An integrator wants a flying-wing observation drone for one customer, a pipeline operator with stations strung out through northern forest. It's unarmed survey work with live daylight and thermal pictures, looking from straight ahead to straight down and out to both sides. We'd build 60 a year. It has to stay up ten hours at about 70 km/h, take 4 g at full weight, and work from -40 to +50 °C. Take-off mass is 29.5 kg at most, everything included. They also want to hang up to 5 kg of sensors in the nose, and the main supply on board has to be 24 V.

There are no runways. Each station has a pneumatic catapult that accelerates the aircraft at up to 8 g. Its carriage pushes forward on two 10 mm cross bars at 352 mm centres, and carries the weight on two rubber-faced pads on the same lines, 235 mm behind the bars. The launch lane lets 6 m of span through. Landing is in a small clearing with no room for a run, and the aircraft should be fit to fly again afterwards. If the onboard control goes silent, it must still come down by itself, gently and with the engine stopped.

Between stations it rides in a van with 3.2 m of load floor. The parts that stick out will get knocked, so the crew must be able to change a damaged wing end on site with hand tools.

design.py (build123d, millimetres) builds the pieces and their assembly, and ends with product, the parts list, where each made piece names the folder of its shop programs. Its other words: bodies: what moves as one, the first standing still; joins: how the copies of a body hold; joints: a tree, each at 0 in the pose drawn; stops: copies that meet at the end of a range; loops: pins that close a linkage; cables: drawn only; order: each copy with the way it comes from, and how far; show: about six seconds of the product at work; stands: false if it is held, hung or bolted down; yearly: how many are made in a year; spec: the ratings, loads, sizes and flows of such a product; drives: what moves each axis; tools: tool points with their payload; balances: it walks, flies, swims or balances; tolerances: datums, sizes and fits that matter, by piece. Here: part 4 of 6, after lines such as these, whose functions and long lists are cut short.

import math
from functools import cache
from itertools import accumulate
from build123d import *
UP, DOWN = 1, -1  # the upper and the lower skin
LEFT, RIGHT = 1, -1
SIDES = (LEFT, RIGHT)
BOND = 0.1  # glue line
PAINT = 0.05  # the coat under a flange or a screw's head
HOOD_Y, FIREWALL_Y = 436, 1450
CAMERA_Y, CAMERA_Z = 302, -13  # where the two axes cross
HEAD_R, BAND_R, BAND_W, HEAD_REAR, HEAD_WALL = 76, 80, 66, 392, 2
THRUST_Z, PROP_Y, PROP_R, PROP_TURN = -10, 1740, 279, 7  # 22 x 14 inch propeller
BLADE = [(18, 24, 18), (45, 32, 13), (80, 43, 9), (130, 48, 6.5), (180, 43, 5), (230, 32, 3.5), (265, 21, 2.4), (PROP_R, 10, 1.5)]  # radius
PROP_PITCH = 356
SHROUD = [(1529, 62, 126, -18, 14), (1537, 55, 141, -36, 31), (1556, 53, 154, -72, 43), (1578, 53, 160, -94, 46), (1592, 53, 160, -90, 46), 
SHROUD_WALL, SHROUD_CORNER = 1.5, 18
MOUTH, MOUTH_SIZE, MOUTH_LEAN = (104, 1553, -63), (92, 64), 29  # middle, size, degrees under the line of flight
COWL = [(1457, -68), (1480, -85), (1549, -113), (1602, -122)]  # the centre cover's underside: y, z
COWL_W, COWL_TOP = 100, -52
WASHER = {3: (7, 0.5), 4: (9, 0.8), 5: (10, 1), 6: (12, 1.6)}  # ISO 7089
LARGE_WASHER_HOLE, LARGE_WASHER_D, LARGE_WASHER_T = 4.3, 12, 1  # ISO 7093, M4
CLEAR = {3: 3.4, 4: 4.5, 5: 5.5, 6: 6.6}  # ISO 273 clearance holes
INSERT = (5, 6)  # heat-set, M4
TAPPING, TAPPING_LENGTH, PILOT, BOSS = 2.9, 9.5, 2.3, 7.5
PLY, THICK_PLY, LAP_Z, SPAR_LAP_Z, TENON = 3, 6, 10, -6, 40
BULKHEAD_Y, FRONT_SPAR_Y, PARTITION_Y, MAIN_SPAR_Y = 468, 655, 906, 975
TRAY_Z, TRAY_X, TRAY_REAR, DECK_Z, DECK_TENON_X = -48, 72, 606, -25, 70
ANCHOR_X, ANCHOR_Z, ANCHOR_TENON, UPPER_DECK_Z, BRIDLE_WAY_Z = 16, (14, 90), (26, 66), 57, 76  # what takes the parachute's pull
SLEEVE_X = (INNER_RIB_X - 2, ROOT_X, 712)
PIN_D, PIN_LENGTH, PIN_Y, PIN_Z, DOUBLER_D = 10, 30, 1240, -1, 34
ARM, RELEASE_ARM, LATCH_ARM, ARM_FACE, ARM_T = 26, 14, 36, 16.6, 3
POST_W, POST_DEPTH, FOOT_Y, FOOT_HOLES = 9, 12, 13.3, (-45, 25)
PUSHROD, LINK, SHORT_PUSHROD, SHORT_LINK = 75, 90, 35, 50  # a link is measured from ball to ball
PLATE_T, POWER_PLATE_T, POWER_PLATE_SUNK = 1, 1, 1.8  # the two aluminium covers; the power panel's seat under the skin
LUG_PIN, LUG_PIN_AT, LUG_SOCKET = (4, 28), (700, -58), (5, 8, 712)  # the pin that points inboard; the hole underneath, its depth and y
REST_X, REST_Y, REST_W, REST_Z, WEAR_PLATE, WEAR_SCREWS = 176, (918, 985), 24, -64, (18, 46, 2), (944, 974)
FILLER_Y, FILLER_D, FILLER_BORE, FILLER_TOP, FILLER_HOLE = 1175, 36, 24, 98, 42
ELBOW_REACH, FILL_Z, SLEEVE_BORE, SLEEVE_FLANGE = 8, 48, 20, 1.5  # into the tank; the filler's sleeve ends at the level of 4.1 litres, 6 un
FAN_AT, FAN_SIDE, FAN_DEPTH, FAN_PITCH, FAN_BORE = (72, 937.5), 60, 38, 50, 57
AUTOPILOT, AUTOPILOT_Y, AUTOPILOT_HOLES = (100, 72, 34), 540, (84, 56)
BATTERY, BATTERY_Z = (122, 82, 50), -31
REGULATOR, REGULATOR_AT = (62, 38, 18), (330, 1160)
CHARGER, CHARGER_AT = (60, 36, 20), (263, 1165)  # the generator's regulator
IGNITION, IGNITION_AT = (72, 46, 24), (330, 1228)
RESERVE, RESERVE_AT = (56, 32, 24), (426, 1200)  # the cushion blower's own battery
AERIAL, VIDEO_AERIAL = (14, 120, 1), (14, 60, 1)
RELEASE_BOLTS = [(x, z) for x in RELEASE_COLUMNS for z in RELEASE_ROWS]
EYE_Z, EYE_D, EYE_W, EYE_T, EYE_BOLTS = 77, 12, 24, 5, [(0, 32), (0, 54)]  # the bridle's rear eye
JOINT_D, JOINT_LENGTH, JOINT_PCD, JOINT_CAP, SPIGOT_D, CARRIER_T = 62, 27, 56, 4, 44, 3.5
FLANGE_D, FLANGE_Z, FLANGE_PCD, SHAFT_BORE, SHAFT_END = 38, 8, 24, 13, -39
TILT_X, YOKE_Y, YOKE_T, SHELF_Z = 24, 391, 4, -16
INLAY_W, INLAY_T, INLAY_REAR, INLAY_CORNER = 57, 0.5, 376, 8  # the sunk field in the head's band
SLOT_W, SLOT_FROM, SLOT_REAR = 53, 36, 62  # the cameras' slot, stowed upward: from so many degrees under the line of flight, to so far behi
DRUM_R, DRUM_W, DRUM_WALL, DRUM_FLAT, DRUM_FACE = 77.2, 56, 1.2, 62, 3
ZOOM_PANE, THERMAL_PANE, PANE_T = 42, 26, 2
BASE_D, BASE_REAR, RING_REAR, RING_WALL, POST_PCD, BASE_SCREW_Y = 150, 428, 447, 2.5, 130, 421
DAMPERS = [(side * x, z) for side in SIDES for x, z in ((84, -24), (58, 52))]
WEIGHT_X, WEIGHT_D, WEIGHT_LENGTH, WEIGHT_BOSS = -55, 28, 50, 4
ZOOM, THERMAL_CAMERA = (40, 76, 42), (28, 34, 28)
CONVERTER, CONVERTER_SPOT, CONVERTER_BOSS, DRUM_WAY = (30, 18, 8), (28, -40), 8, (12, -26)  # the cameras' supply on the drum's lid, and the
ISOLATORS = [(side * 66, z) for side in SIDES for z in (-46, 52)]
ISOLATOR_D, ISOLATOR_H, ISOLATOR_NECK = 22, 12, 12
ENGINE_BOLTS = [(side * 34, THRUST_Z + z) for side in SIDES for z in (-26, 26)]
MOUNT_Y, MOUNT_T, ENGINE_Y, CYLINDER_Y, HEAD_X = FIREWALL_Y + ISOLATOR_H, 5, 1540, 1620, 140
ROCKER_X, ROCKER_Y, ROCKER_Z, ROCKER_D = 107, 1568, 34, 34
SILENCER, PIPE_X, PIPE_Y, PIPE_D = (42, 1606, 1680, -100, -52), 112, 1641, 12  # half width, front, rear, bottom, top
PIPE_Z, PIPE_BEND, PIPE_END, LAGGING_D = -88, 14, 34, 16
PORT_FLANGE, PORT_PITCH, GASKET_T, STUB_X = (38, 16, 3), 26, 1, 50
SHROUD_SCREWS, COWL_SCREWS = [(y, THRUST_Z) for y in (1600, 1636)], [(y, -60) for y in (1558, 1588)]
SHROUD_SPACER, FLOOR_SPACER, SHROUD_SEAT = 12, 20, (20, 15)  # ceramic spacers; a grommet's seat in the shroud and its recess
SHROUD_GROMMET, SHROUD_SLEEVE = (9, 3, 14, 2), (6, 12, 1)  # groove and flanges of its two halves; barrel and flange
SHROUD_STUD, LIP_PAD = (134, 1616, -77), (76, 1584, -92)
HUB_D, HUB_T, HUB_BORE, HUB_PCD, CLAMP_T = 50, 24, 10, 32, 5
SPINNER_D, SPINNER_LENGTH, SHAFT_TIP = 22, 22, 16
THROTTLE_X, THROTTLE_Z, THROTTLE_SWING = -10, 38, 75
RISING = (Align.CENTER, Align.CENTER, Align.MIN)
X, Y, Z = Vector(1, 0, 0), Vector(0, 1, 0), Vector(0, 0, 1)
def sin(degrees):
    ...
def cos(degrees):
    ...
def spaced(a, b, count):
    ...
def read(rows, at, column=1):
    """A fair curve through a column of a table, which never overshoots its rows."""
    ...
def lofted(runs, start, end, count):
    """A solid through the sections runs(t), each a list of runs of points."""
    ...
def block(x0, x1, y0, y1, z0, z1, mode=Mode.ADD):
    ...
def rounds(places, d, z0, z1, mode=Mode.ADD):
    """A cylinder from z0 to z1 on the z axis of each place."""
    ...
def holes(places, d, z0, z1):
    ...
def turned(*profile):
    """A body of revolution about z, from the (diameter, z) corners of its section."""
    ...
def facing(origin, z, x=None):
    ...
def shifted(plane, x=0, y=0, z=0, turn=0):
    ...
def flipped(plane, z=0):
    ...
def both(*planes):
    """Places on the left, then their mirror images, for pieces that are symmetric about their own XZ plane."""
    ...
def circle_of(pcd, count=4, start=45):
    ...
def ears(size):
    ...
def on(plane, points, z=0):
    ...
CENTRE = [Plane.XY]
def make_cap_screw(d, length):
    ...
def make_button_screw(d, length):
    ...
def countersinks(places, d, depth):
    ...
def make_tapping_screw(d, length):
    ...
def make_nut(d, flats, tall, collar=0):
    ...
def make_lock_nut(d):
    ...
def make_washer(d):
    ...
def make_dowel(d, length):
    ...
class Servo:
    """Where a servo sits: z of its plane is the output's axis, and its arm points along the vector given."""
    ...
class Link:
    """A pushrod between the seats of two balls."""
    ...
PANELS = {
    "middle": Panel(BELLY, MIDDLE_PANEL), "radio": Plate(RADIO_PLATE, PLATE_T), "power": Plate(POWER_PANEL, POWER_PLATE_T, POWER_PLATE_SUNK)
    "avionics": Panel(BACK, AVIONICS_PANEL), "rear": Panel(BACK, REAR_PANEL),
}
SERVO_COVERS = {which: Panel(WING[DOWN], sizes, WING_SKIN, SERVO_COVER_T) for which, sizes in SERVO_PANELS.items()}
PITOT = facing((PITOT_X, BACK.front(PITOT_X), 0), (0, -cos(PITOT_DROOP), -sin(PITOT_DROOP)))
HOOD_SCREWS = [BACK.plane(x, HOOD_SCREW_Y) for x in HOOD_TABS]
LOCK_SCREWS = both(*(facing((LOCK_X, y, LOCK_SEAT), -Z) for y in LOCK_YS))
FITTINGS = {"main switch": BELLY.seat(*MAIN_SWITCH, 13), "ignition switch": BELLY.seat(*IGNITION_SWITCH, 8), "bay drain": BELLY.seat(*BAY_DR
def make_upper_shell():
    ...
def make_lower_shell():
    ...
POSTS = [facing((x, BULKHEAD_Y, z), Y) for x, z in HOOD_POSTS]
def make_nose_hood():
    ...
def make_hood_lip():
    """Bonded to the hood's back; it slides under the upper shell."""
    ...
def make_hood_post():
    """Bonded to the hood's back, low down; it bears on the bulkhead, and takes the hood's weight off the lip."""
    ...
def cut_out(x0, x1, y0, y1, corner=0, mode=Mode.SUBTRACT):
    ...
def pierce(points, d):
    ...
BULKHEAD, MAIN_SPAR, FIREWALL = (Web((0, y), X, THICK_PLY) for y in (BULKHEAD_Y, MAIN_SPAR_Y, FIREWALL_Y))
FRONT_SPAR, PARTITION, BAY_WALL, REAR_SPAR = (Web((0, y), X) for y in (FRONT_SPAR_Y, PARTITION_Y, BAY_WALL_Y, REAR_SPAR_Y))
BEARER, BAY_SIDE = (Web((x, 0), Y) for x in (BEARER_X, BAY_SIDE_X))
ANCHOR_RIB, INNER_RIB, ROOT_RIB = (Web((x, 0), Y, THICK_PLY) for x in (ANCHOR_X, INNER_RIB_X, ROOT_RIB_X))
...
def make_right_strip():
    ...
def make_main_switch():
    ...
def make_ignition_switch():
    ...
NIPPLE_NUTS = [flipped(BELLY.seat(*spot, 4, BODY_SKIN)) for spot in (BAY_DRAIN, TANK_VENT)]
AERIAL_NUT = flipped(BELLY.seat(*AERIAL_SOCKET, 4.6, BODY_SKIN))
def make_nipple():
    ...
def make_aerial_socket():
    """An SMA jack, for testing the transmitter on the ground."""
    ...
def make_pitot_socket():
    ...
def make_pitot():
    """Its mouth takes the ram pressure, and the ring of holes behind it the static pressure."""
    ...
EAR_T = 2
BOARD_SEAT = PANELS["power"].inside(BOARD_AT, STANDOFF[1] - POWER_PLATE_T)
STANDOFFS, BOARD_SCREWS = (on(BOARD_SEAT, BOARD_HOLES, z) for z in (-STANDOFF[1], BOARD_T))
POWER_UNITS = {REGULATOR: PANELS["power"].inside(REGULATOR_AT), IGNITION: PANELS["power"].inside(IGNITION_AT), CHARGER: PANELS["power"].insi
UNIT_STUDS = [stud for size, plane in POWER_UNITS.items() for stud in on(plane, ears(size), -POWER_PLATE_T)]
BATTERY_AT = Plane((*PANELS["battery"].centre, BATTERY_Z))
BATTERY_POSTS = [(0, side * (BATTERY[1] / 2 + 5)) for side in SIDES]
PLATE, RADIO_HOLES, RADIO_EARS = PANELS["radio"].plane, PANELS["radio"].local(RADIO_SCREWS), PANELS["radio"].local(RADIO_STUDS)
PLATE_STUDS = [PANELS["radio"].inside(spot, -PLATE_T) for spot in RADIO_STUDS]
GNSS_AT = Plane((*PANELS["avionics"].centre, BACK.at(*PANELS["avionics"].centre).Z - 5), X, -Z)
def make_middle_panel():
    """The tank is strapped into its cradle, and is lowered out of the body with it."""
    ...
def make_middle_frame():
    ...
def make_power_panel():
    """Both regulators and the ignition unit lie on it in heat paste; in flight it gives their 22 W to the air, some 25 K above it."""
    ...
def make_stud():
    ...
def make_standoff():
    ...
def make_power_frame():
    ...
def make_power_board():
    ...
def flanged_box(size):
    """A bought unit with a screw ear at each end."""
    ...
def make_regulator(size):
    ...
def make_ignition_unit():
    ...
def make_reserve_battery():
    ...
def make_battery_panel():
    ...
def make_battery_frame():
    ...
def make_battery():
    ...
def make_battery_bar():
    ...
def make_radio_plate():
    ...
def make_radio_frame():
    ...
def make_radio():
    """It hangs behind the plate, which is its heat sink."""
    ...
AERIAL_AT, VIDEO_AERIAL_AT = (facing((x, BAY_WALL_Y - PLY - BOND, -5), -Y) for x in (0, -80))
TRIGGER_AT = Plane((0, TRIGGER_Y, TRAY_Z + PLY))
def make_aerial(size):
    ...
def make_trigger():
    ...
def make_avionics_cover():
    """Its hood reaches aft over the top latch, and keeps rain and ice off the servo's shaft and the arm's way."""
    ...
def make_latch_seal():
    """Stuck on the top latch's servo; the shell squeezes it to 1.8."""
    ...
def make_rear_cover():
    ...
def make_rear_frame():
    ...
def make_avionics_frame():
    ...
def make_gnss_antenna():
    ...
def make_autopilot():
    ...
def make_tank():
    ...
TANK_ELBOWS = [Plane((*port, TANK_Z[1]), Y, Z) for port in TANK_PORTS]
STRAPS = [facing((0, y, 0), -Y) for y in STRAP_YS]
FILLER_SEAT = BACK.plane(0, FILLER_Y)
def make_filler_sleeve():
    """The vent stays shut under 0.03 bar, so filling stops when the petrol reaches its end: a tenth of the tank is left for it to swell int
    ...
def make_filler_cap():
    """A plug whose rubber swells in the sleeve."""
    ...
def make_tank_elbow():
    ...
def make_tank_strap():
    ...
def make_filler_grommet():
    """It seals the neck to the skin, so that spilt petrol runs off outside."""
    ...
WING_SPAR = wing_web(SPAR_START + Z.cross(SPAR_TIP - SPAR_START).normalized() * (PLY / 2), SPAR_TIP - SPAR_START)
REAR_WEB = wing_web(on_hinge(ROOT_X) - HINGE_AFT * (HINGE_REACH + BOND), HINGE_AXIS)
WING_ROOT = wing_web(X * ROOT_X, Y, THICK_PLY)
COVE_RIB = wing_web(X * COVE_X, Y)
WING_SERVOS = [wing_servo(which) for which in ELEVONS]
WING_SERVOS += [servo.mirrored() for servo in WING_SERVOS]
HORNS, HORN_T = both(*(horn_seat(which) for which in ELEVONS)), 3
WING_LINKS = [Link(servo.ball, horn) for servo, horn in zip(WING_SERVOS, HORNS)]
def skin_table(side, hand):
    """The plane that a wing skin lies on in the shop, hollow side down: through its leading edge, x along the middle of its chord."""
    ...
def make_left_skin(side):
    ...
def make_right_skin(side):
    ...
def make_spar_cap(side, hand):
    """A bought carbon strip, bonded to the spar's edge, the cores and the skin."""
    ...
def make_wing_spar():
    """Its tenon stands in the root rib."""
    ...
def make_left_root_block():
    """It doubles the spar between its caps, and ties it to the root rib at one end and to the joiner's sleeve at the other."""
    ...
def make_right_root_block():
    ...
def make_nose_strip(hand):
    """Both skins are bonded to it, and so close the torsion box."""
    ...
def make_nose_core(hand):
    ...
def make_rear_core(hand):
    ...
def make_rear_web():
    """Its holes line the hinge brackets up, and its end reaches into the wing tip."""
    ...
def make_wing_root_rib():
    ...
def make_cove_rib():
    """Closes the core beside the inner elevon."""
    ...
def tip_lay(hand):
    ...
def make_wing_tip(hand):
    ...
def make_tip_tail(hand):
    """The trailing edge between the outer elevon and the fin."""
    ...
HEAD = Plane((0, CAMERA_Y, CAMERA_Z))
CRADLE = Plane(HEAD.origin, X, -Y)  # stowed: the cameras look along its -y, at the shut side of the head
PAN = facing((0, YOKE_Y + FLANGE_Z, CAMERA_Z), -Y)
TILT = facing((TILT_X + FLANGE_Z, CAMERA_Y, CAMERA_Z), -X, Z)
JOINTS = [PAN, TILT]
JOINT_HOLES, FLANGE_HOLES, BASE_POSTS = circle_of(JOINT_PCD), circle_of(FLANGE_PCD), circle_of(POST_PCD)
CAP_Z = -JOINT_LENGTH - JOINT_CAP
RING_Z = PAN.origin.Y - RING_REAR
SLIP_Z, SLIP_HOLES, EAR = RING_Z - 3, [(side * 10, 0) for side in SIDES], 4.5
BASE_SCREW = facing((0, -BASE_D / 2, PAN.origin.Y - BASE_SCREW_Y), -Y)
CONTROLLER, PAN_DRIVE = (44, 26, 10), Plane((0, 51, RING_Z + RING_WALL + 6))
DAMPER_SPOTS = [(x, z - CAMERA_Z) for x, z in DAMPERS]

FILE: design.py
DAMPER_PLACES = [facing((x, BULKHEAD_Y - THICK_PLY, z), -Y) for x, z in DAMPERS]


def make_gimbal_mount():
    front = PAN.origin.Y - BASE_REAR - 0.3
    with BuildPart() as mount:
        with BuildSketch(Plane.XY.offset(RING_Z)):
            for x, y in DAMPER_SPOTS:
                SlotCenterPoint((0.9 * x, 0.9 * y), (x, y), 15)
        extrude(amount=EAR)
        rounds(CENTRE, BASE_D, RING_Z, front)
        rounds(CENTRE, BASE_D - 4.5, front, front + 4)
        holes(CENTRE, BASE_D - 4 - 2 * RING_WALL, RING_Z + RING_WALL, 0)
        rounds(BASE_POSTS, 10, RING_Z, 0)
        rounds(CENTRE, 28, SLIP_Z, SLIP_Z + 10)
        rounds(on(PAN_DRIVE, ears(CONTROLLER)), BOSS, RING_Z - PAN_DRIVE.origin.Z, 0)
        block(-5, 5, 2.5 - BASE_D / 2, 12 - BASE_D / 2, RING_Z, BASE_SCREW.origin.Z + 5)
        holes([BASE_SCREW], PILOT, -TAPPING_LENGTH - 1, 0)
        holes(on(PAN_DRIVE, ears(CONTROLLER)), PILOT, -9, 0)
        holes(CENTRE, SHAFT_BORE + 0.2, SLIP_Z, 0)
        holes(SLIP_HOLES, PILOT, SLIP_Z, 0)
        holes(BASE_POSTS, PILOT, -9, 0)
        holes(DAMPER_SPOTS, CLEAR[4], RING_Z, RING_Z + EAR)
        holes([(0, 30)], 14, RING_Z, RING_Z + EAR)
    return mount.part


def head_half(wall):
    r, band, half = HEAD_R - wall, BAND_R - wall, BAND_W / 2 - wall / 3
    with BuildSketch(Plane.XZ) as section:
        with BuildLine():
            Polyline((-r, 0), (r, 0))
            ThreePointArc((r, 0), (r * cos(35) + 1, r * sin(35) + 3), (half, band))
            Line((half, band), (-half, band))
            ThreePointArc((-half, band), (-r * cos(35) - 1, r * sin(35) + 3), (-r, 0))
        make_face()
    return section.sketch


def head_barrel(wall, y0, y1):
    with BuildPart() as barrel:
        extrude(Pos(0, y0, 0) * head_half(wall), y1 - y0, dir=Y)
        mirror(about=Plane.XY)
    return barrel.part


def head_form(wall):
    """A ball with a flat band round it, drawn out aft into a barrel; about the crossing of the camera's axes."""
    with BuildPart() as form:
        revolve(head_half(wall), Axis.X, 180)
        add(head_barrel(wall, 0, HEAD_REAR - CAMERA_Y + wall))
    return form.part

def head_band(side, width, depth, rear):
    """A strip of the band: from where the slot ends in front, round to the top or the belly, and straight on aft."""
    radii = (BAND_R + 1, BAND_R - depth)
    fronts = [(-r * cos(SLOT_FROM), -r * sin(SLOT_FROM)) for r in radii]
    with BuildPart() as band:
        with BuildSketch(Plane.YZ):
            with BuildLine():
                for r, front in zip(radii, fronts):
                    ThreePointArc(front, (-r * cos(60), side * r * sin(60)), (0, side * r))
                    Line((0, side * r), (rear, side * r))
                Line(*((rear, side * r) for r in radii))
                Line(*fronts)
            make_face()
        extrude(amount=width / 2, both=True)
        chamfer(band.edges().filter_by(Axis.Z).group_by(Axis.Y)[-1], INLAY_CORNER)
    return band.part


SHELL_SCREWS = [Plane((side * 18, YOKE_Y - 8, CAMERA_Z + BAND_R)) for side in SIDES]
YOKE_FRONT = YOKE_Y - YOKE_T - CAMERA_Y
TILT_DRIVE = facing((-8, YOKE_Y - YOKE_T - 6, CAMERA_Z - 52), -Y)
WEIGHT_AT = facing((WEIGHT_X, YOKE_Y - YOKE_T - WEIGHT_BOSS, CAMERA_Z), -Y)
ZOOM_AT, THERMAL_AT = shifted(CRADLE, 0, -2, SHELF_Z + PLY), shifted(CRADLE, 0, -20, SHELF_Z)
SHELF_X, DRUM_SIDE = ZOOM[0] / 2 + 0.2, 1.8
DRUM_POSTS = [facing((-SHELF_X, y, z), -X) for y, z in circle_of(116, 3, 0)]
PANES = {ZOOM_PANE: facing((0, -DRUM_FLAT, SHELF_Z + PLY + ZOOM[2] / 2), -Y), THERMAL_PANE: facing((0, -DRUM_FLAT, SHELF_Z - THERMAL_CAMERA[2] / 2), -Y)}
CONVERTER_SEAT = facing((TILT_X - DRUM_SIDE - CONVERTER_BOSS, *CONVERTER_SPOT), -X)
ZOOM_HOLES, THERMAL_HOLES = [(side * 11, 24) for side in SIDES], [(side * 7, 0) for side in SIDES]


def in_head(places, frame=HEAD):
    return [Plane(frame.location.inverse() * place.location) for place in places]


def in_frame(frame, place):
    return Plane(frame.location * place.location)


def make_head_shell():
    with BuildPart() as shell:
        add(head_form(0))
        add(head_form(HEAD_WALL), mode=Mode.SUBTRACT)
        add(head_band(DOWN, INLAY_W, INLAY_T, INLAY_REAR - CAMERA_Y), mode=Mode.SUBTRACT)
        add(head_band(UP, SLOT_W, 2 * HEAD_WALL, SLOT_REAR), mode=Mode.SUBTRACT)
        holes(in_head(SHELL_SCREWS), CLEAR[3], -HEAD_WALL, 0)
    return shell.part


def make_yoke():
    rear, fit, arm = YOKE_FRONT + YOKE_T, HEAD_WALL + 0.2, TILT_X + FLANGE_Z
    (tilt, pan, weight, drive), screws = in_head([TILT, PAN, WEIGHT_AT, TILT_DRIVE]), in_head(SHELL_SCREWS)
    with BuildPart() as yoke:
        add(head_barrel(fit, rear - 10, rear))
        add(head_barrel(fit + 2, rear - 11, YOKE_FRONT), mode=Mode.SUBTRACT)
        with BuildSketch(Plane.YZ.offset(arm)):
            Circle(JOINT_D / 2 + 3)
            Polygon((0, -JOINT_D / 2 - 3), (YOKE_FRONT, -44), (YOKE_FRONT, 44), (0, JOINT_D / 2 + 3), align=None)
        extrude(amount=-CARRIER_T)
        with BuildSketch(Plane.XY.offset(-28), Plane.XY.offset(25)):  # gussets
            Polygon((arm, 30), (arm + 30, YOKE_FRONT), (arm, YOKE_FRONT), align=None)
        extrude(amount=3)
        with BuildSketch(Plane.YZ.offset(DRUM_W / 2 - 0.6), Plane.YZ.offset(-DRUM_W / 2 - 0.6)):  # fences shut the slot's sides behind the drum
            cut_out(24, YOKE_FRONT, 14, BAND_R - fit - 0.2, mode=Mode.ADD)
            Circle(DRUM_R + 0.8, mode=Mode.SUBTRACT)
        extrude(amount=DRUM_WALL)
        rounds(screws, BOSS + 1, -TAPPING_LENGTH - 2, -fit - 0.1)
        rounds(on(drive, ears(CONTROLLER)), BOSS, -7, 0)
        rounds([weight], 20, -WEIGHT_BOSS, 0)
        holes(screws, PILOT, -TAPPING_LENGTH - 1, 0)
        holes(on(drive, ears(CONTROLLER)), PILOT, -9, 0)
        holes([weight], INSERT[0], -INSERT[1] - 1, 0)
        holes([tilt], SPIGOT_D + 0.2, 0, CARRIER_T)
        add(tilt * turned((0, 0), (SPIGOT_D + 1.2, 0), (SPIGOT_D, 0.6), (0, 0.6)), mode=Mode.SUBTRACT)
        holes(on(tilt, JOINT_HOLES), CLEAR[3], 0, CARRIER_T)
        holes([shifted(tilt, 0, YOKE_FRONT - 9)], 14, 0, CARRIER_T)  # the tilt motor's cable
        holes([pan], SHAFT_BORE, 0, 20)
        holes(on(pan, FLANGE_HOLES), CLEAR[3], 0, 20)
    return yoke.part


def make_balance_weight():
    """It balances the tilt joint about the pan axis."""
    return turned((CLEAR[4], 0), (WEIGHT_D - 1, 0), (WEIGHT_D, 0.5), (WEIGHT_D, WEIGHT_LENGTH - 0.5), (WEIGHT_D - 1, WEIGHT_LENGTH), (CLEAR[4], WEIGHT_LENGTH))


def make_gimbal_drive():
    return flanged_box(CONTROLLER)


def drum_section(wall, face):
    Circle(DRUM_R - wall)
    cut_out(-DRUM_R, face - DRUM_FLAT, -DRUM_R, DRUM_R)


def make_camera_cradle():
    """Its side is the drum's lid."""
    tilt, zoom, thermal = in_head([TILT, ZOOM_AT, THERMAL_AT], CRADLE)
    with BuildPart() as cradle:
        block(-SHELF_X, TILT_X, -38, 34, SHELF_Z, SHELF_Z + PLY)
        with BuildSketch(Plane.YZ.offset(SHELF_X)):
            Polygon((-38, SHELF_Z), (34, SHELF_Z), (14, 18), (-14, 18), align=None)
        extrude(amount=TILT_X - SHELF_X)
        with BuildSketch(Plane.YZ.offset(TILT_X)):
            drum_section(DRUM_WALL + 0.25, DRUM_FACE + 0.25)
        extrude(amount=-DRUM_SIDE)
        rounds(DRUM_POSTS, BOSS, -SHELF_X - TILT_X, 0)
        rounds(on(CONVERTER_SEAT, ears(CONVERTER)), BOSS, -CONVERTER_BOSS - 1, 0)
        holes(on(CONVERTER_SEAT, ears(CONVERTER)), PILOT, -CONVERTER_BOSS - 0.2, 0)
        holes(DRUM_POSTS, PILOT, -TAPPING_LENGTH, 0)
        holes([tilt], SHAFT_BORE, 0, TILT_X + FLANGE_Z - SHELF_X)
        countersinks(on(tilt, FLANGE_HOLES, TILT_X + FLANGE_Z - SHELF_X), 3, YOKE_T)
        countersinks(on(thermal, THERMAL_HOLES, PLY), 3, PLY)
        holes(on(zoom, ZOOM_HOLES), CLEAR[3], -PLY, 0)
    return cradle.part


def make_camera_drum():
    """It tilts with the cameras and carries their flat panes; while they are stowed its back shuts the slot."""
    with BuildPart() as drum:
        with BuildSketch(Plane.YZ):
            drum_section(0, 0)
        extrude(amount=DRUM_W / 2, both=True)
        with BuildSketch(Plane.YZ.offset(-SHELF_X), Plane.YZ.offset(-SHELF_X - DRUM_SIDE - DRUM_W)):
            drum_section(DRUM_WALL, DRUM_FACE)
        extrude(amount=DRUM_W, mode=Mode.SUBTRACT)
        for d, place in PANES.items():
            holes([place], d + 2 * BOND, -PANE_T, 0)
            holes([place], d - 4, -DRUM_FACE, 0)
        holes(DRUM_POSTS, CLEAR[3], 0, DRUM_SIDE)
        holes([facing((-SHELF_X, *DRUM_WAY), -X)], 12, 0, DRUM_SIDE)  # the cameras' cable
    return drum.part


def make_camera_supply():
    return flanged_box(CONVERTER)


def make_pane(d):
    return turned((0, -PANE_T), (d, -PANE_T), (d, -0.3), (d - 0.6, 0), (0, 0))


def lens(centre, d, length):
    rounds([facing(centre, -Y)], d, 0, length)
    holes([facing(centre, -Y)], d - 5, length - 2, length)


def make_zoom_camera():
    with BuildPart() as camera:
        Box(*ZOOM, align=RISING)
        fillet(camera.edges().filter_by(Axis.Y), 3)
        lens((0, -ZOOM[1] / 2, ZOOM[2] / 2), 37, 18)
        holes(ZOOM_HOLES, 3, 0, 7)
    return camera.part


def make_thermal_camera():
    """It hangs under its face at z = 0."""
    width, length, tall = THERMAL_CAMERA
    with BuildPart() as camera:
        block(-width / 2, width / 2, -length / 2, length / 2, -tall, 0)
        lens((0, -length / 2, -tall / 2), 24, 20)
        holes(THERMAL_HOLES, 3, -7, 0)
    return camera.part


# ---------------------------------------------------------------- engine and propeller

MOUNT = facing((0, MOUNT_Y + MOUNT_T, 0), -Y)
TEE_NUTS = [facing((x, FIREWALL_Y - THICK_PLY, z), -Y) for x, z in ISOLATORS]
ISOLATOR_HALVES = [facing((x, y, z), heading) for y, heading in ((FIREWALL_Y, Y), (MOUNT_Y + MOUNT_T + ISOLATOR_H, -Y)) for x, z in ISOLATORS]
SPACERS = [facing((x, MOUNT_Y + MOUNT_T, z), Y) for x, z in ENGINE_BOLTS]
PROP = Plane((0, PROP_Y - HUB_T / 2, THRUST_Z), (cos(PROP_TURN), 0, -sin(PROP_TURN)), Y)
HUB_HOLES = circle_of(HUB_PCD)
THROTTLE_SERVO = Servo(Plane((THROTTLE_X, MOUNT_Y + MOUNT_T + FOOT_Y, THROTTLE_Z), -X, Z), (cos(THROTTLE_SWING / 2), -sin(THROTTLE_SWING / 2), 0))
THROTTLE = Plane(THROTTLE_SERVO.plane.origin + Y * LINK, THROTTLE_SERVO.arm.x_dir, Z)
THROTTLE_LINK = Link(THROTTLE_SERVO.ball, shifted(THROTTLE, ARM, 0, ARM_FACE))
ROCKERS = both(*(facing((ROCKER_X, ROCKER_Y + 12, THRUST_Z + side * ROCKER_Z), -Y) for side in (DOWN, UP)))
GROMMET_H = SHROUD_GROMMET[1] + 2 * SHROUD_GROMMET[3]
SHROUD_STACK = SHROUD_SLEEVE[2] + GROMMET_H + LARGE_WASHER_T  # from a spacer to its screw's head
SHROUD_BOSS, STUD_BOSS = SHROUD_SPACER + SHROUD_STACK, FLOOR_SPACER + SHROUD_STACK
SHROUD_PLACES, STUD_PLACES = both(*(facing((HEAD_X + SHROUD_BOSS, y, z), X) for y, z in SHROUD_SCREWS)), both(facing(SHROUD_STUD, -Z))
SHROUD_FIXINGS = SHROUD_PLACES + STUD_PLACES
GROMMET_HALVES = [half for place in SHROUD_FIXINGS for middle in [place.offset(-LARGE_WASHER_T - GROMMET_H / 2)] for half in (middle, flipped(middle))]
COWL_PLACES = both(*(facing((COWL_W / 2, y, z), X) for y, z in COWL_SCREWS))
SUMP_X, PORT_Z, NOSE_Y, TAB_Z = 44, THRUST_Z - 32, 1708, -48
COWL_SPACER = COWL_W / 2 - SHROUD_WALL - SUMP_X  # ceramic, between the nylon and the hot sump
PORTS = both(Plane((PIPE_X, PIPE_Y, PORT_Z)))
PORT_HOLES = [(0, side * PORT_PITCH / 2) for side in SIDES]
HEADER_SCREWS = [flipped(place) for port in PORTS for place in on(port, PORT_HOLES, -GASKET_T - PORT_FLANGE[2])]
WEDGE_WASHER = (4.4, 7.6, 0, 2.2)  # a DIN 25201 pair, which still locks at the silencer's heat
SILENCER_SCREWS = [facing((side * 9, SILENCER[2] + 10, TAB_Z - 6), -Z) for side in SIDES]


def make_isolator_half():
    """With its steel sleeve and end washer. Two halves grip the plate and a bolt runs through both, so that no rubber is pulled, and the engine stays on if it tears."""
    neck = ISOLATOR_H + MOUNT_T / 2
    return turned((5.3, 1), (7, 1), (7, 0), (ISOLATOR_D, 0), (ISOLATOR_D, 1.5), (ISOLATOR_D - 2, 3), (ISOLATOR_D, ISOLATOR_H), (ISOLATOR_NECK, ISOLATOR_H), (ISOLATOR_NECK, neck), (5.3, neck))


def make_engine_mount():
    with BuildPart() as plate:
        with BuildSketch():
            cut_out(-46, 46, -50, 40, 10, Mode.ADD)
            for x, z in ISOLATORS:
                root = Vector(math.copysign(43, x), math.copysign(30, z))
                SlotCenterPoint((root + Vector(x, z)) / 2, (x, z), ISOLATOR_D + 4)
            cut_out(-25, 25, -38, 24, 10)
            pierce(ISOLATORS, ISOLATOR_NECK + 0.2)
            pierce(ENGINE_BOLTS, CLEAR[5])
            bracket_holes(THROTTLE_SERVO)
        extrude(amount=MOUNT_T)
    return plate.part


def make_engine_spacer():
    length = ENGINE_Y - MOUNT_Y - MOUNT_T
    return turned((CLEAR[5], 0), (11, 0), (12, 0.5), (12, length - 0.5), (11, length), (CLEAR[5], length))


def port_outline():
    with BuildSketch() as outline:
        SlotOverall(*PORT_FLANGE[:2], rotation=90)
    return outline.sketch


def engine_cylinder():
    """The left one, with its head, valve gear and plug."""
    bore = [facing((0, CYLINDER_Y, THRUST_Z), X)]
    with BuildPart() as cylinder:
        rounds(bore, 44, 20, 106)
        for x in range(58, 102, 5):
            rounds(bore, 62, x, x + 1.6)
        with BuildSketch(bore[0].offset(104)):
            RectangleRounded(60, 2 * (THRUST_Z - PORT_Z), 6)
        extrude(amount=HEAD_X - 104)
        for z in (-25, -18, -11, 11, 18, 25):  # the head's fins
            block(HEAD_X - 14, HEAD_X, CYLINDER_Y - 31, CYLINDER_Y + 31, THRUST_Z + z - 1.8, THRUST_Z + z + 1.8, Mode.SUBTRACT)
        rounds(ROCKERS[:2], ROCKER_D - 4, -22, 0)
        for rocker in ROCKERS[:2]:  # pushrod tubes
            start, end = Vector(24, ROCKER_Y + 6, (rocker.origin.Z + 2 * THRUST_Z) / 3), rocker.offset(-7).origin
            rounds([facing(start, (end - start).normalized(), Z.cross(end - start))], 7, 0, (end - start).length)
        rounds([(116, CYLINDER_Y + 8)], 13, THRUST_Z, 35)  # plug cap
        extrude(PORTS[0] * port_outline(), 14)
        rounds([SHROUD_STUD[:2]], 10, SHROUD_STUD[2] + STUD_BOSS, PORT_Z + 1)
        holes(PORTS[:1], PIPE_D - 1, 0, 8)
        holes(on(PORTS[0], PORT_HOLES), 4, 0, 12)
        holes(STUD_PLACES[:1], 4, -STUD_BOSS - 12, 0)
        holes(SHROUD_PLACES[:2], 4, -SHROUD_BOSS - 12, 0)
    return cylinder.part


def make_engine():
    """A flat twin of 60 cc as sold, with its generator, carburettor and sump."""
    with BuildPart() as engine:
        with Locations(facing((0, 0, THRUST_Z), Y)):
            add(turned((0, ENGINE_Y), (74, ENGINE_Y), (74, 1566), (66, 1568), (66, 1580), (70, 1582), (70, 1652), (44, 1672), (36, NOSE_Y), (20.1, NOSE_Y), (20.1, NOSE_Y - 14), (0, NOSE_Y - 14)))
        with BuildSketch(Plane.XZ.offset(-ENGINE_Y)), Locations((0, THRUST_Z)):
            RectangleRounded(84, 68, 8)
        extrude(amount=-13)
        cylinder = engine_cylinder()
        add([cylinder, cylinder.mirror(Plane.YZ)])
        block(-SUMP_X, SUMP_X, 1552, 1596, -68, -52)
        block(-22, 22, 1560, 1596, -60, -30)
        block(-16, 16, SILENCER[2] - 8, SILENCER[2] + 18, TAB_Z, -20)
        with Locations(THROTTLE):  # carburettor
            Box(26, 26, 2 * (ARM_FACE - ARM_T - 3), rotation=(0, 0, THROTTLE_SWING / 2))
        block(THROTTLE_X - 9, THROTTLE_X + 9, THROTTLE.origin.Y - 9, THROTTLE.origin.Y + 9, 0, THROTTLE_Z)
        intake = [facing(THROTTLE.origin, Y)]
        rounds(intake, 19, 0, 34)
        holes(intake, 15, 14, 34)
        holes([THROTTLE], 6.1, 0, ARM_FACE)
        holes([spacer.offset(ENGINE_Y - spacer.origin.Y) for spacer in SPACERS], 5, 0, 13)
        holes(COWL_PLACES, 3, -14, 0)
        holes(SILENCER_SCREWS, 4, -18, 0)
    return engine.part


def make_rocker_cover():
    return turned((0, 0), (ROCKER_D, 0), (ROCKER_D, 6), (ROCKER_D - 3, 10), (ROCKER_D - 9, 12), (ROCKER_D - 14, 12), (ROCKER_D - 18, 8), (0, 8))


def make_throttle_lever():
    with BuildPart() as lever:
        rounds(CENTRE, 6, 0.5, ARM_FACE)
        with BuildSketch(Plane.XY.offset(ARM_FACE)):
            SlotCenterPoint((ARM / 2, 0), (ARM, 0), 8)
        extrude(amount=-ARM_T)
        holes([(ARM, 0)], 3, 0, ARM_FACE)
    return lever.part


def make_crankshaft():
    """Its end with the propeller driver; about the driver's face."""
    nose = NOSE_Y - PROP.origin.Y
    with BuildPart() as shaft:
        add(turned((0, nose - 13), (20, nose - 13), (20, nose + 2), (40, nose + 2), (HUB_D, nose + 6), (HUB_D, 0), (HUB_BORE, 0), (HUB_BORE, HUB_T + SHAFT_TIP - 1), (HUB_BORE - 2, HUB_T + SHAFT_TIP), (0, HUB_T + SHAFT_TIP)))
        holes(HUB_HOLES, 5, -14, 0)
    return shaft.part


def make_gasket():
    with BuildPart() as gasket:
        extrude(port_outline(), -GASKET_T)
        holes(CENTRE, PIPE_D - 1, -GASKET_T, 0)
        holes(PORT_HOLES, CLEAR[4], -GASKET_T, 0)
    return gasket.part


def make_header():
    """About the exhaust port's face. It is lagged as far as the silencer, in whose stub it slides as it grows."""
    flange, level = -GASKET_T - PORT_FLANGE[2], PIPE_Z - PORT_Z

    def pipe(d, top, end):
        with BuildPart() as run:
            with BuildLine() as path:
                FilletPolyline((0, 0, top), (0, 0, level), (end - PIPE_X, 0, level), radius=PIPE_BEND)
            with BuildSketch(Plane.XY.offset(top)):
                Circle(d / 2)
            sweep(path=path.line)
        return run.part

    with BuildPart() as header:
        extrude(Pos(0, 0, flange) * port_outline(), PORT_FLANGE[2])
        add([pipe(PIPE_D, -GASKET_T, PIPE_END), pipe(LAGGING_D, flange - 3, STUB_X + 2)])
        add(pipe(PIPE_D - 1.2, 0, PIPE_END - 1), mode=Mode.SUBTRACT)
        holes(PORT_HOLES, CLEAR[4], flange, 0)
    return header.part


def make_silencer():
    """Double-walled, with ceramic fibre between; its baffles are not drawn"""
    half, front, rear, bottom, top = SILENCER
    stubs = [facing((0, PIPE_Y, PIPE_Z), X)]
    with BuildPart() as silencer:
        block(-half, half, front, rear, bottom, top)
        fillet(silencer.edges().filter_by(Axis.Y), 23)
        rounds(stubs, PIPE_D + 3, -STUB_X, STUB_X)
        holes(stubs, PIPE_D + 0.1, -STUB_X, STUB_X)
        block(-16, 16, rear - 14, rear + 18, TAB_Z - 6, TAB_Z)
        outlets = [facing((side * 26, rear, (bottom + top) / 2), Y) for side in SIDES]
        rounds(outlets, 13, 0, 16)
        holes(outlets, 11, PIPE_Y - rear, 16)
        holes(SILENCER_SCREWS, CLEAR[4], -6, 0)
    return silencer.part


def shroud_form(wall):
    def runs(y):
        x0, x1, z0, z1 = (read(SHROUD, y, k) + wall * math.hypot(1, read(SHROUD, y + 1, k) - read(SHROUD, y, k)) * (1 if k % 2 else -1) for k in (1, 2, 3, 4))
        r = min(SHROUD_CORNER, 0.4 * (z1 - z0 + 2 * wall)) - wall
        corners = [(x1 - r, z1 - r), (x0 + r, z1 - r), (x0 + r, z0 + r), (x1 - r, z0 + r)]
        return [[Vector(x + r * cos(90 * k + a), y, z + r * sin(90 * k + a)) for a in spaced(0, 90, 5)] for k, (x, z) in enumerate(corners)]

    return lofted(runs, SHROUD[0][0] + wall, SHROUD[-1][0] + wall / 3, 24)


def make_large_washer_washer():
    with BuildPart() as washer:
        Cylinder(LARGE_WASHER_D / 2, LARGE_WASHER_T, align=(Align.CENTER, Align.CENTER, Align.MIN))
        fillet(washer.edges().filter_by(GeomType.CIRCLE).sort_by(Axis.Z)[-1], 0.2 * LARGE_WASHER_T)  # the punch rolls one edge over
        Hole(LARGE_WASHER_HOLE / 2)
    return washer.part


def make_shroud_sleeve():
    """The screw clamps washer, sleeve and ceramic spacer to the head; the shroud floats on the grommet, out of the clamp and off the heat."""
    (d, flange, flange_t), top = SHROUD_SLEEVE, -LARGE_WASHER_T
    return turned((4.3, -SHROUD_STACK), (flange, -SHROUD_STACK), (flange, flange_t - SHROUD_STACK), (d, flange_t - SHROUD_STACK), (d, top), (4.3, top))


def make_grommet_half():
    """One goes into the shroud from each side."""
    (groove, wide, d, flange), bore = SHROUD_GROMMET, SHROUD_SLEEVE[0]
    return turned((bore, 0), (groove, 0), (groove, wide / 2), (d, wide / 2), (d, wide / 2 + flange), (bore, wide / 2 + flange))


@cache
def make_left_shroud():
    fixings, (groove, wide, _, flange), (seat, recess) = SHROUD_PLACES[:2] + STUD_PLACES[:1], SHROUD_GROMMET, SHROUD_SEAT
    face = -LARGE_WASHER_T - flange
    with BuildPart() as room:
        add(shroud_form(SHROUD_WALL))
        holes(fixings, seat, face - wide, 8)
    with BuildPart() as shroud:
        add(shroud_form(0))
        add(room.part, mode=Mode.SUBTRACT)
        rounds(fixings, seat - 2, face - wide, face)
        holes(fixings, recess, face, 8)
        holes(fixings, groove, -SHROUD_STACK, 0)
        with BuildSketch(Plane((MOUTH[0], MOUTH[1], MOUTH[2]), X, (0, cos(MOUTH_LEAN), sin(MOUTH_LEAN)))):  # the air's way in
            RectangleRounded(*MOUTH_SIZE, 14)
        extrude(amount=14, both=True, mode=Mode.SUBTRACT)
        with BuildSketch(Plane.YZ.offset(40)):  # the cylinder's way in
            cut_out(ROCKER_Y - 6, PIPE_Y + 21, -63, 43, 8, Mode.ADD)
        extrude(amount=32, mode=Mode.SUBTRACT)
        with BuildSketch(Plane.XY.offset(LIP_PAD[2])), Locations(LIP_PAD[:2]):
            SlotOverall(22, 12)
        extrude(amount=-4)
        with BuildSketch(Plane.XY.offset(PIPE_Z)), Locations((PIPE_X, PIPE_Y)):  # passes the header's flange
            RectangleRounded(LAGGING_D + 18, PORT_FLANGE[0] + 4, 14)
        extrude(amount=28, mode=Mode.SUBTRACT)
    return shroud.part


def make_right_shroud():
    return mirror(make_left_shroud(), Plane.YZ)


def cowl_form(wall):
    def runs(y):
        half, top = COWL_W / 2 - wall, COWL_TOP + wall
        bottom = read(COWL, y) + wall * math.hypot(1, read(COWL, y + 1) - read(COWL, y))
        r = 12 - wall
        corners = [[Vector(side * (half - r) + r * cos(start + a), y, bottom + r + r * sin(start + a)) for a in spaced(0, 90, 5)] for side, start in ((-1, 180), (1, 270))]
        return [[Vector(-half, y, top)], *corners, [Vector(half, y, top)]]

    return lofted(runs, COWL[0][0] + wall, COWL[-1][0] + wall, 12)


def make_centre_cowl():
    with BuildPart() as cowl:
        add(cowl_form(0))
        add(cowl_form(SHROUD_WALL), mode=Mode.SUBTRACT)
        holes(COWL_PLACES, CLEAR[3], -4, 1)
    return cowl.part


def make_propeller():
    """About its hub's front face; it turns about z, and pushes toward -z."""

    def runs(r):
        chord, thick = (read(BLADE, r, column) for column in (1, 2))
        twist = min(math.degrees(math.atan(PROP_PITCH / (2 * math.pi * r))), 34)
        along, square = Vector(0, cos(twist), -sin(twist)), Vector(0, sin(twist), cos(twist))
        return [[Vector(r, 0, HUB_T / 2) + along * (chord / 2 * cos(a)) + square * (thick / 2 * sin(a)) for a in spaced(start, start + 180, 7)] for start in (0, 180)]

    with BuildPart() as propeller:
        rounds(CENTRE, HUB_D, 0, HUB_T)
        with PolarLocations(0, 2):
            add(lofted(runs, BLADE[0][0], PROP_R, 16))
        holes(CENTRE, HUB_BORE + 0.05, 0, HUB_T)
        holes(HUB_HOLES, 5.2, 0, HUB_T)
    return propeller.part


def make_spinner():
    with BuildPart() as spinner:
        with BuildSketch(Plane.XZ):
            with BuildLine():
                Polyline((0, SPINNER_LENGTH), (0, 13), (HUB_BORE / 2, 13), (HUB_BORE / 2, 0), (SPINNER_D / 2, 0), (SPINNER_D / 2, 6))
                TangentArc((SPINNER_D / 2, 6), (2, SPINNER_LENGTH), tangent=(0, 1))
                Line((2, SPINNER_LENGTH), (0, SPINNER_LENGTH))
            make_face()
        revolve(axis=Axis.Z)
        holes([facing((0, 0, 16), X)], 3, -SPINNER_D, SPINNER_D)  # for a tommy bar
    return spinner.part


def make_clamp_plate():
    with BuildPart() as plate:
        with BuildSketch():
            Circle(HUB_D / 2 - 1)
            pierce([(0, 0)], HUB_BORE + 0.3)
            pierce(HUB_HOLES, CLEAR[5])
        extrude(amount=CLAMP_T)
    return plate.part


# ---------------------------------------------------------------- where the small parts go


def offsets(places, z):
    return [place.offset(z) for place in places]


def under(places, z):
    """The far face of what lies z thick behind each place."""
    return [flipped(place, -z) for place in places]


SERVOS = [*WING_SERVOS, THROTTLE_SERVO, RELEASE_SERVO, *LATCH_SERVOS.values()]
LINKS = [*WING_LINKS, THROTTLE_LINK, RELEASE_LINK]
BRACKETED, COMMON_SERVOS = SERVOS[len(WING_SERVOS):], [*WING_SERVOS, THROTTLE_SERVO]
SERVO_SCREWS = [screw for servo in SERVOS for screw in servo.screws]
ARM_SCREWS = [servo.arm.offset(ARM_FACE) for servo in SERVOS]
BRACKET_SCREWS = [bolt for servo in BRACKETED for bolt in servo.bolts]
BRACKET_NUTS = under(BRACKET_SCREWS[:2], PLY + MOUNT_T) + under(BRACKET_SCREWS[2:4], PLY + THICK_PLY) + under(BRACKET_SCREWS[4:], 2 * PLY)
LINK_SCREWS = [link.screws[0] for link in LINKS] + [THROTTLE_LINK.screws[1]]
HORN_SCREWS, HORN_NUTS = [link.screws[1] for link in WING_LINKS], under(HORNS, HORN_T)
COVER_SCREWS = both(*(screw for panel in SERVO_COVERS.values() for screw in panel.screws))
PANEL_SCREWS = {name: panel.screws for name, panel in PANELS.items()}
RADIO_PLACES = on(PLATE, RADIO_HOLES, PLATE_T)
STUD_NUTS = offsets(UNIT_STUDS, POWER_PLATE_T + EAR_T) + offsets(PLATE_STUDS, PLATE_T + EAR_T)
BATTERY_SCREWS = on(BATTERY_AT, BATTERY_POSTS, BATTERY[2] + PLY)
TRAY_SCREWS = on(Plane.XY, TRAY_HOLES, TRAY_Z + PLY + EAR_T)
FAN_BOLTS = [Plane((x, y, DECK_TOP + FAN_DEPTH)) for x, y in FAN_SCREWS]
FAN_NUTS = under(FAN_BOLTS, FAN_DEPTH + PLY)
WEAR_PLACES = [screw for plate in WEAR_PLATES for screw in on(plate, WEAR_HOLES, WEAR_PLATE[2])]
RELEASE_SCREWS = [flipped(place) for place in on(BACKING, RELEASE_BOLTS)]
EYE_SCREWS = [flipped(place) for place in on(BRIDLE_EYE, EYE_BOLTS)]
EYE_WASHERS = under(EYE_SCREWS, EYE_T + PAINT + THICK_PLY)
HATCH_PINS = offsets(HATCH_BRACKETS, -HATCH_PIN / 2)
CAP_SCREWS = [flipped(place) for joint in JOINTS for place in on(joint, JOINT_HOLES, CAP_Z)]
HOUSING_SCREWS = [place for joint in JOINTS for place in on(joint, JOINT_HOLES, CARRIER_T)]
YOKE_SCREWS = on(PAN, FLANGE_HOLES, FLANGE_Z + YOKE_T)
CRADLE_SCREWS = on(TILT, FLANGE_HOLES, TILT_X + FLANGE_Z - SHELF_X) + on(THERMAL_AT, THERMAL_HOLES, PLY)
ZOOM_SCREWS = under(on(ZOOM_AT, ZOOM_HOLES), PLY)
DRUM_SCREWS = [in_frame(CRADLE, post.offset(DRUM_SIDE)) for post in DRUM_POSTS]
CONVERTER_AT = in_frame(CRADLE, CONVERTER_SEAT)
CONVERTER_SCREWS = on(CONVERTER_AT, ears(CONVERTER), EAR_T)
DRIVES = [in_frame(PAN, PAN_DRIVE), TILT_DRIVE]
DRIVE_SCREWS = [screw for drive in DRIVES for screw in on(drive, ears(CONTROLLER), EAR_T)]
GIMBAL_SCREWS = on(PAN, BASE_POSTS, CARRIER_T) + under(on(PAN, SLIP_HOLES, SLIP_Z), 1.5) + [in_frame(PAN, BASE_SCREW)] + SHELL_SCREWS
GIMBAL_NUTS, DAMPER_NUTS = on(PAN, DAMPER_SPOTS, RING_Z + EAR), under(DAMPER_PLACES, THICK_PLY)
ISOLATOR_BOLTS = under(ISOLATOR_HALVES[len(ISOLATORS):], 0)
EXHAUST_SCREWS = SILENCER_SCREWS + HEADER_SCREWS
ENGINE_SCREWS = under(SPACERS, MOUNT_T)
PROP_SCREWS = on(PROP, HUB_HOLES, HUB_T + CLAMP_T)

if __name__ == "__main__":
    tapping_screw = make_tapping_screw(TAPPING, TAPPING_LENGTH)
    cap_m3x8, cap_m3x10, cap_m3x12, cap_m3x16, cap_m5x20, cap_m5x40 = (make_cap_screw(*size) for size in ((3, 8), (3, 10), (3, 12), (3, 16), (5, 20), (5, 40)))
    button_m3x6, button_m3x8, nut_m3, nut_m4 = make_button_screw(3, 6), make_button_screw(3, 8), make_lock_nut(3), make_lock_nut(4)
    assembly = Compound(children=[
        make_lower_shell(),  # Lower shell-1
        make_upper_shell(),  # Upper shell-1
        make_nose_hood(),  # Nose hood-1
        make_hood_lip(),  # Hood lip-1
        *(offsets(HOOD_SCREWS, PAINT) * tapping_screw),  # Hood screw
        *(POSTS * make_hood_post()),  # Hood post
        BULKHEAD.plane * make_nose_bulkhead(),  # Nose bulkhead-1
        *(BEARER.places * make_tray_bearer()),  # Tray bearer
        Pos(0, 0, TRAY_Z) * make_tray(),  # Tray-1
        FRONT_SPAR.plane * make_front_spar(),  # Front spar-1
        MAIN_SPAR.plane * make_main_spar(),  # Main spar-1
        CENTRE_CAPS[UP] * make_centre_cap(),  # Upper centre cap-1
        CENTRE_CAPS[DOWN] * make_centre_cap(),  # Lower centre cap-1
        *(ANCHOR_RIB.places * make_anchor_rib()),  # Anchor rib
        Pos(0, 0, UPPER_DECK_Z) * make_upper_deck(),  # Upper deck-1
        Pos(0, 0, DECK_Z) * make_deck(),  # Deck-1
        PARTITION.plane * make_partition(),  # Partition-1
        *(BAY_SIDE.places * make_bay_side()),  # Bay side
        BAY_WALL.plane * make_bay_wall(),  # Bay wall-1
        REAR_SPAR.plane * make_rear_spar(),  # Rear spar-1
        FIREWALL.plane * make_firewall(),  # Firewall-1
        *(INNER_RIB.places * make_inner_rib()),  # Inner rib
        *(ROOT_RIB.places * make_root_rib()),  # Root rib
        *(CHEEK.places * make_tail_cheek()),  # Tail cheek

        *(on(FIREWALL.plane, GROMMET_SPOTS) * make_firewall_grommet()),  # Firewall grommet
        make_front_core(UP, LEFT),  # Left upper front core-1
        make_front_core(UP, RIGHT),  # Right upper front core-1
        make_front_core(DOWN, LEFT),  # Left lower front core-1
        make_front_core(DOWN, RIGHT),  # Right lower front core-1
        make_middle_core(LEFT),  # Left middle core-1
        make_middle_core(RIGHT),  # Right middle core-1
        make_tail_core(LEFT),  # Left tail core-1
        make_tail_core(RIGHT),  # Right tail core-1
        make_roof_core(),  # Roof core-1
        make_nose_lap(LEFT),  # Left nose lap-1
        make_nose_lap(RIGHT),  # Right nose lap-1
        *(SLEEVES[::2] * make_sleeve(SLEEVE_X[1] - SLEEVE_X[0])),  # Centre sleeve
        *(SLEEVES[1::2] * make_sleeve(SLEEVE_X[2] - SLEEVE_X[1])),  # Wing sleeve
        *(JOINERS * make_joiner()),  # Wing joiner
        *(PINS * make_dowel(PIN_D, PIN_LENGTH)),  # Incidence pin
        *(DOUBLERS * make_pin_doubler()),  # Pin doubler
        *(SOCKETS * make_wing_connector(False)),  # Wing socket
        *(PLUGS * make_wing_connector(True)),  # Wing plug
        *(TONGUES * make_lock_tongue()),  # Lock tongue
        make_left_lock_block(),  # Left lock block-1
        make_right_lock_block(),  # Right lock block-1
        *(LOCK_SCREWS * make_button_screw(4, 20)),  # Lock screw
        make_belly_hatch(),  # Belly hatch-1
        make_belly_hatch_tail(),  # Belly hatch tail-1
        make_top_hatch(),  # Top hatch-1
        *(HATCH_BRACKETS * make_hatch_bracket()),  # Hatch bracket
        *(HATCH_PINS * make_dowel(3, HATCH_PIN)),  # Hatch pin
        make_latch_cap(),  # Latch cap-1
        LATCH_SERVOS[UP].plane * make_latch_seal(),  # Latch seal-1
        RELEASE_BLOCK * make_release_block(),  # Release block-1
        *(RELEASE_BUSHES * make_release_bush()),  # Release bush
        RELEASE_PIN * make_release_pin(),  # Release pin-1
        RELEASE_LINK.screws[1] * make_cap_screw(3, 20),  # Release guide screw-1
        *(BACKINGS * make_backing_plate()),  # Backing plate
        *(RELEASE_SCREWS * cap_m5x20),  # Release bolt
        make_bridle_saddle(),  # Bridle saddle-1
        BRIDLE_EYE * make_bridle_eye(),  # Bridle eye-1
        shifted(BRIDLE_EYE, 0, EYE_Z) * make_eye_bush(),  # Eye bush-1
        *(EYE_SCREWS * cap_m5x20),  # Eye bolt
        *(EYE_WASHERS * make_washer(5)),  # Eye washer
        *(offsets(EYE_WASHERS, WASHER[5][1]) * make_lock_nut(5)),  # Eye nut
        make_parachute(),  # Parachute-1
        make_cushion(),  # Landing cushion-1
        Pos(*FAN_AT, DECK_TOP) * make_fan(),  # Cushion blower-1
        *(FAN_BOLTS * make_cap_screw(4, 50)),  # Blower screw
        *(FAN_NUTS * nut_m4),  # Blower nut
        *(LUGS * make_launch_lug()),  # Launch lug
        *(LUG_PLATES * make_lug_plate()),  # Lug plate
        *(LUG_PINS * make_dowel(*LUG_PIN)),  # Lug pin
        *(LUG_WASHERS * make_washer(6)),  # Lug washer
        *(offsets(LUG_WASHERS, WASHER[6][1]) * make_cap_screw(6, 20)),  # Lug bolt
        make_left_rest(),  # Left rest-1
        make_right_rest(),  # Right rest-1
        *(WEAR_PLATES * make_wear_plate()),  # Wear plate
        *(WEAR_PLACES * tapping_screw),  # Wear plate screw
        STRIP_LAYS[LEFT].inverse() * make_left_strip(),  # Left strip-1
        STRIP_LAYS[RIGHT].inverse() * make_right_strip(),  # Right strip-1
        FITTINGS["main switch"] * make_main_switch(),  # Main switch-1
        FITTINGS["ignition switch"] * make_ignition_switch(),  # Ignition switch-1
        FITTINGS["ignition switch"] * make_nut(12, 14, 2.5),  # Ignition switch nut-1
        FITTINGS["bay drain"] * make_nipple(),  # Bay drain-1
        FITTINGS["tank vent"] * make_nipple(),  # Tank vent-1
        *(NIPPLE_NUTS * make_nut(4, 7, 2.2)),  # Nipple nut
        FITTINGS["aerial socket"] * make_aerial_socket(),  # Aerial socket-1
        AERIAL_NUT * make_nut(6.35, 8, 2),  # Aerial nut-1
        make_pitot_socket(),  # Pitot socket-1
        PITOT * make_pitot(),  # Pitot tube-1
        make_middle_panel(),  # Middle panel-1
        make_middle_frame(),  # Middle frame-1
        *(PANEL_SCREWS["middle"] * tapping_screw),  # Middle panel screw
        PANELS["power"].plane * make_power_panel(),  # Power panel-1
        make_power_frame(),  # Power frame-1
        *(PANEL_SCREWS["power"] * tapping_screw),  # Power panel screw
        *(STANDOFFS * make_standoff()),  # Board standoff
        BOARD_SEAT * make_power_board(),  # Power board-1
        POWER_UNITS[REGULATOR] * make_regulator(REGULATOR),  # Servo regulator-1
        POWER_UNITS[CHARGER] * make_regulator(CHARGER),  # Generator regulator-1
        POWER_UNITS[IGNITION] * make_ignition_unit(),  # Ignition unit-1
        POWER_UNITS[RESERVE] * make_reserve_battery(),  # Reserve battery-1
        *(BOARD_SCREWS * button_m3x6),  # Board screw
        *(UNIT_STUDS * make_stud()),  # Panel stud
        *(PLATE_STUDS * make_stud()),  # Plate stud
        *(STUD_NUTS * nut_m3),  # Stud nut
        make_battery_panel(),  # Battery panel-1
        make_battery_frame(),  # Battery frame-1
        *(PANEL_SCREWS["battery"] * tapping_screw),  # Battery panel screw
        BATTERY_AT * make_battery(),  # Battery-1
        BATTERY_AT.offset(BATTERY[2]) * make_battery_bar(),  # Battery bar-1
        *(BATTERY_SCREWS * tapping_screw),  # Battery bar screw
        PLATE * make_radio_plate(),  # Radio plate-1
        make_radio_frame(),  # Radio frame-1
        *(PANEL_SCREWS["radio"] * tapping_screw),  # Radio plate screw
        PLATE * make_radio(),  # Radio-1
        *(RADIO_PLACES * button_m3x8),  # Radio screw
        AERIAL_AT * make_aerial(AERIAL),  # Telemetry aerial-1
        VIDEO_AERIAL_AT * make_aerial(VIDEO_AERIAL),  # Video aerial-1
        make_avionics_cover(),  # Avionics cover-1
        make_avionics_frame(),  # Avionics frame-1
        *(PANEL_SCREWS["avionics"] * tapping_screw),  # Avionics cover screw
        make_rear_cover(),  # Rear cover-1
        make_rear_frame(),  # Rear frame-1
        *(PANEL_SCREWS["rear"] * tapping_screw),  # Rear cover screw
        GNSS_AT * make_gnss_antenna(),  # Satellite antenna-1
        Pos(0, AUTOPILOT_Y, TRAY_Z + PLY) * make_autopilot(),  # Autopilot-1
        TRIGGER_AT * make_trigger(),  # Parachute trigger-1
        *(TRAY_SCREWS * tapping_screw),  # Tray screw
        make_tank(),  # Fuel tank-1
        Pos(0, FILLER_Y, FILLER_TOP) * make_filler_sleeve(),  # Filler sleeve-1
        Pos(0, FILLER_Y, FILLER_TOP + SLEEVE_FLANGE) * make_filler_cap(),  # Filler cap-1
        FILLER_SEAT * make_filler_grommet(),  # Filler grommet-1
        TANK_ELBOWS[0] * make_tank_elbow(),  # Feed elbow-1
        TANK_ELBOWS[1] * make_tank_elbow(),  # Vent valve-1
        *(STRAPS * make_tank_strap()),  # Tank strap
        skin_table(UP, LEFT) * make_left_skin(UP),  # Left upper skin-1
        skin_table(DOWN, LEFT) * make_left_skin(DOWN),  # Left lower skin-1
        skin_table(UP, RIGHT) * make_right_skin(UP),  # Right upper skin-1
        skin_table(DOWN, RIGHT) * make_right_skin(DOWN),  # Right lower skin-1
        tip_lay(LEFT).inverse() * make_wing_tip(LEFT),  # Left wing tip-1
        tip_lay(RIGHT).inverse() * make_wing_tip(RIGHT),  # Right wing tip-1
        make_tip_tail(LEFT),  # Left tip tail-1
        make_tip_tail(RIGHT),  # Right tip tail-1
        make_nose_strip(LEFT),  # Left nose strip-1
        make_nose_strip(RIGHT),  # Right nose strip-1
        make_nose_core(LEFT),  # Left nose core-1
        make_nose_core(RIGHT),  # Right nose core-1
        make_rear_core(LEFT),  # Left rear core-1
        make_rear_core(RIGHT),  # Right rear core-1
        make_spar_cap(UP, LEFT),  # Left upper spar cap-1
        make_spar_cap(DOWN, LEFT),  # Left lower spar cap-1
        make_spar_cap(UP, RIGHT),  # Right upper spar cap-1
        make_spar_cap(DOWN, RIGHT),  # Right lower spar cap-1
        *(WING_SPAR.places * make_wing_spar()),  # Wing spar
        *(REAR_WEB.places * make_rear_web()),  # Rear web
        *(WING_ROOT.places * make_wing_root_rib()),  # Wing root rib
        make_left_root_block(),  # Left root block-1
        make_right_root_block(),  # Right root block-1
        *(COVE_RIB.places * make_cove_rib()),  # Cove rib
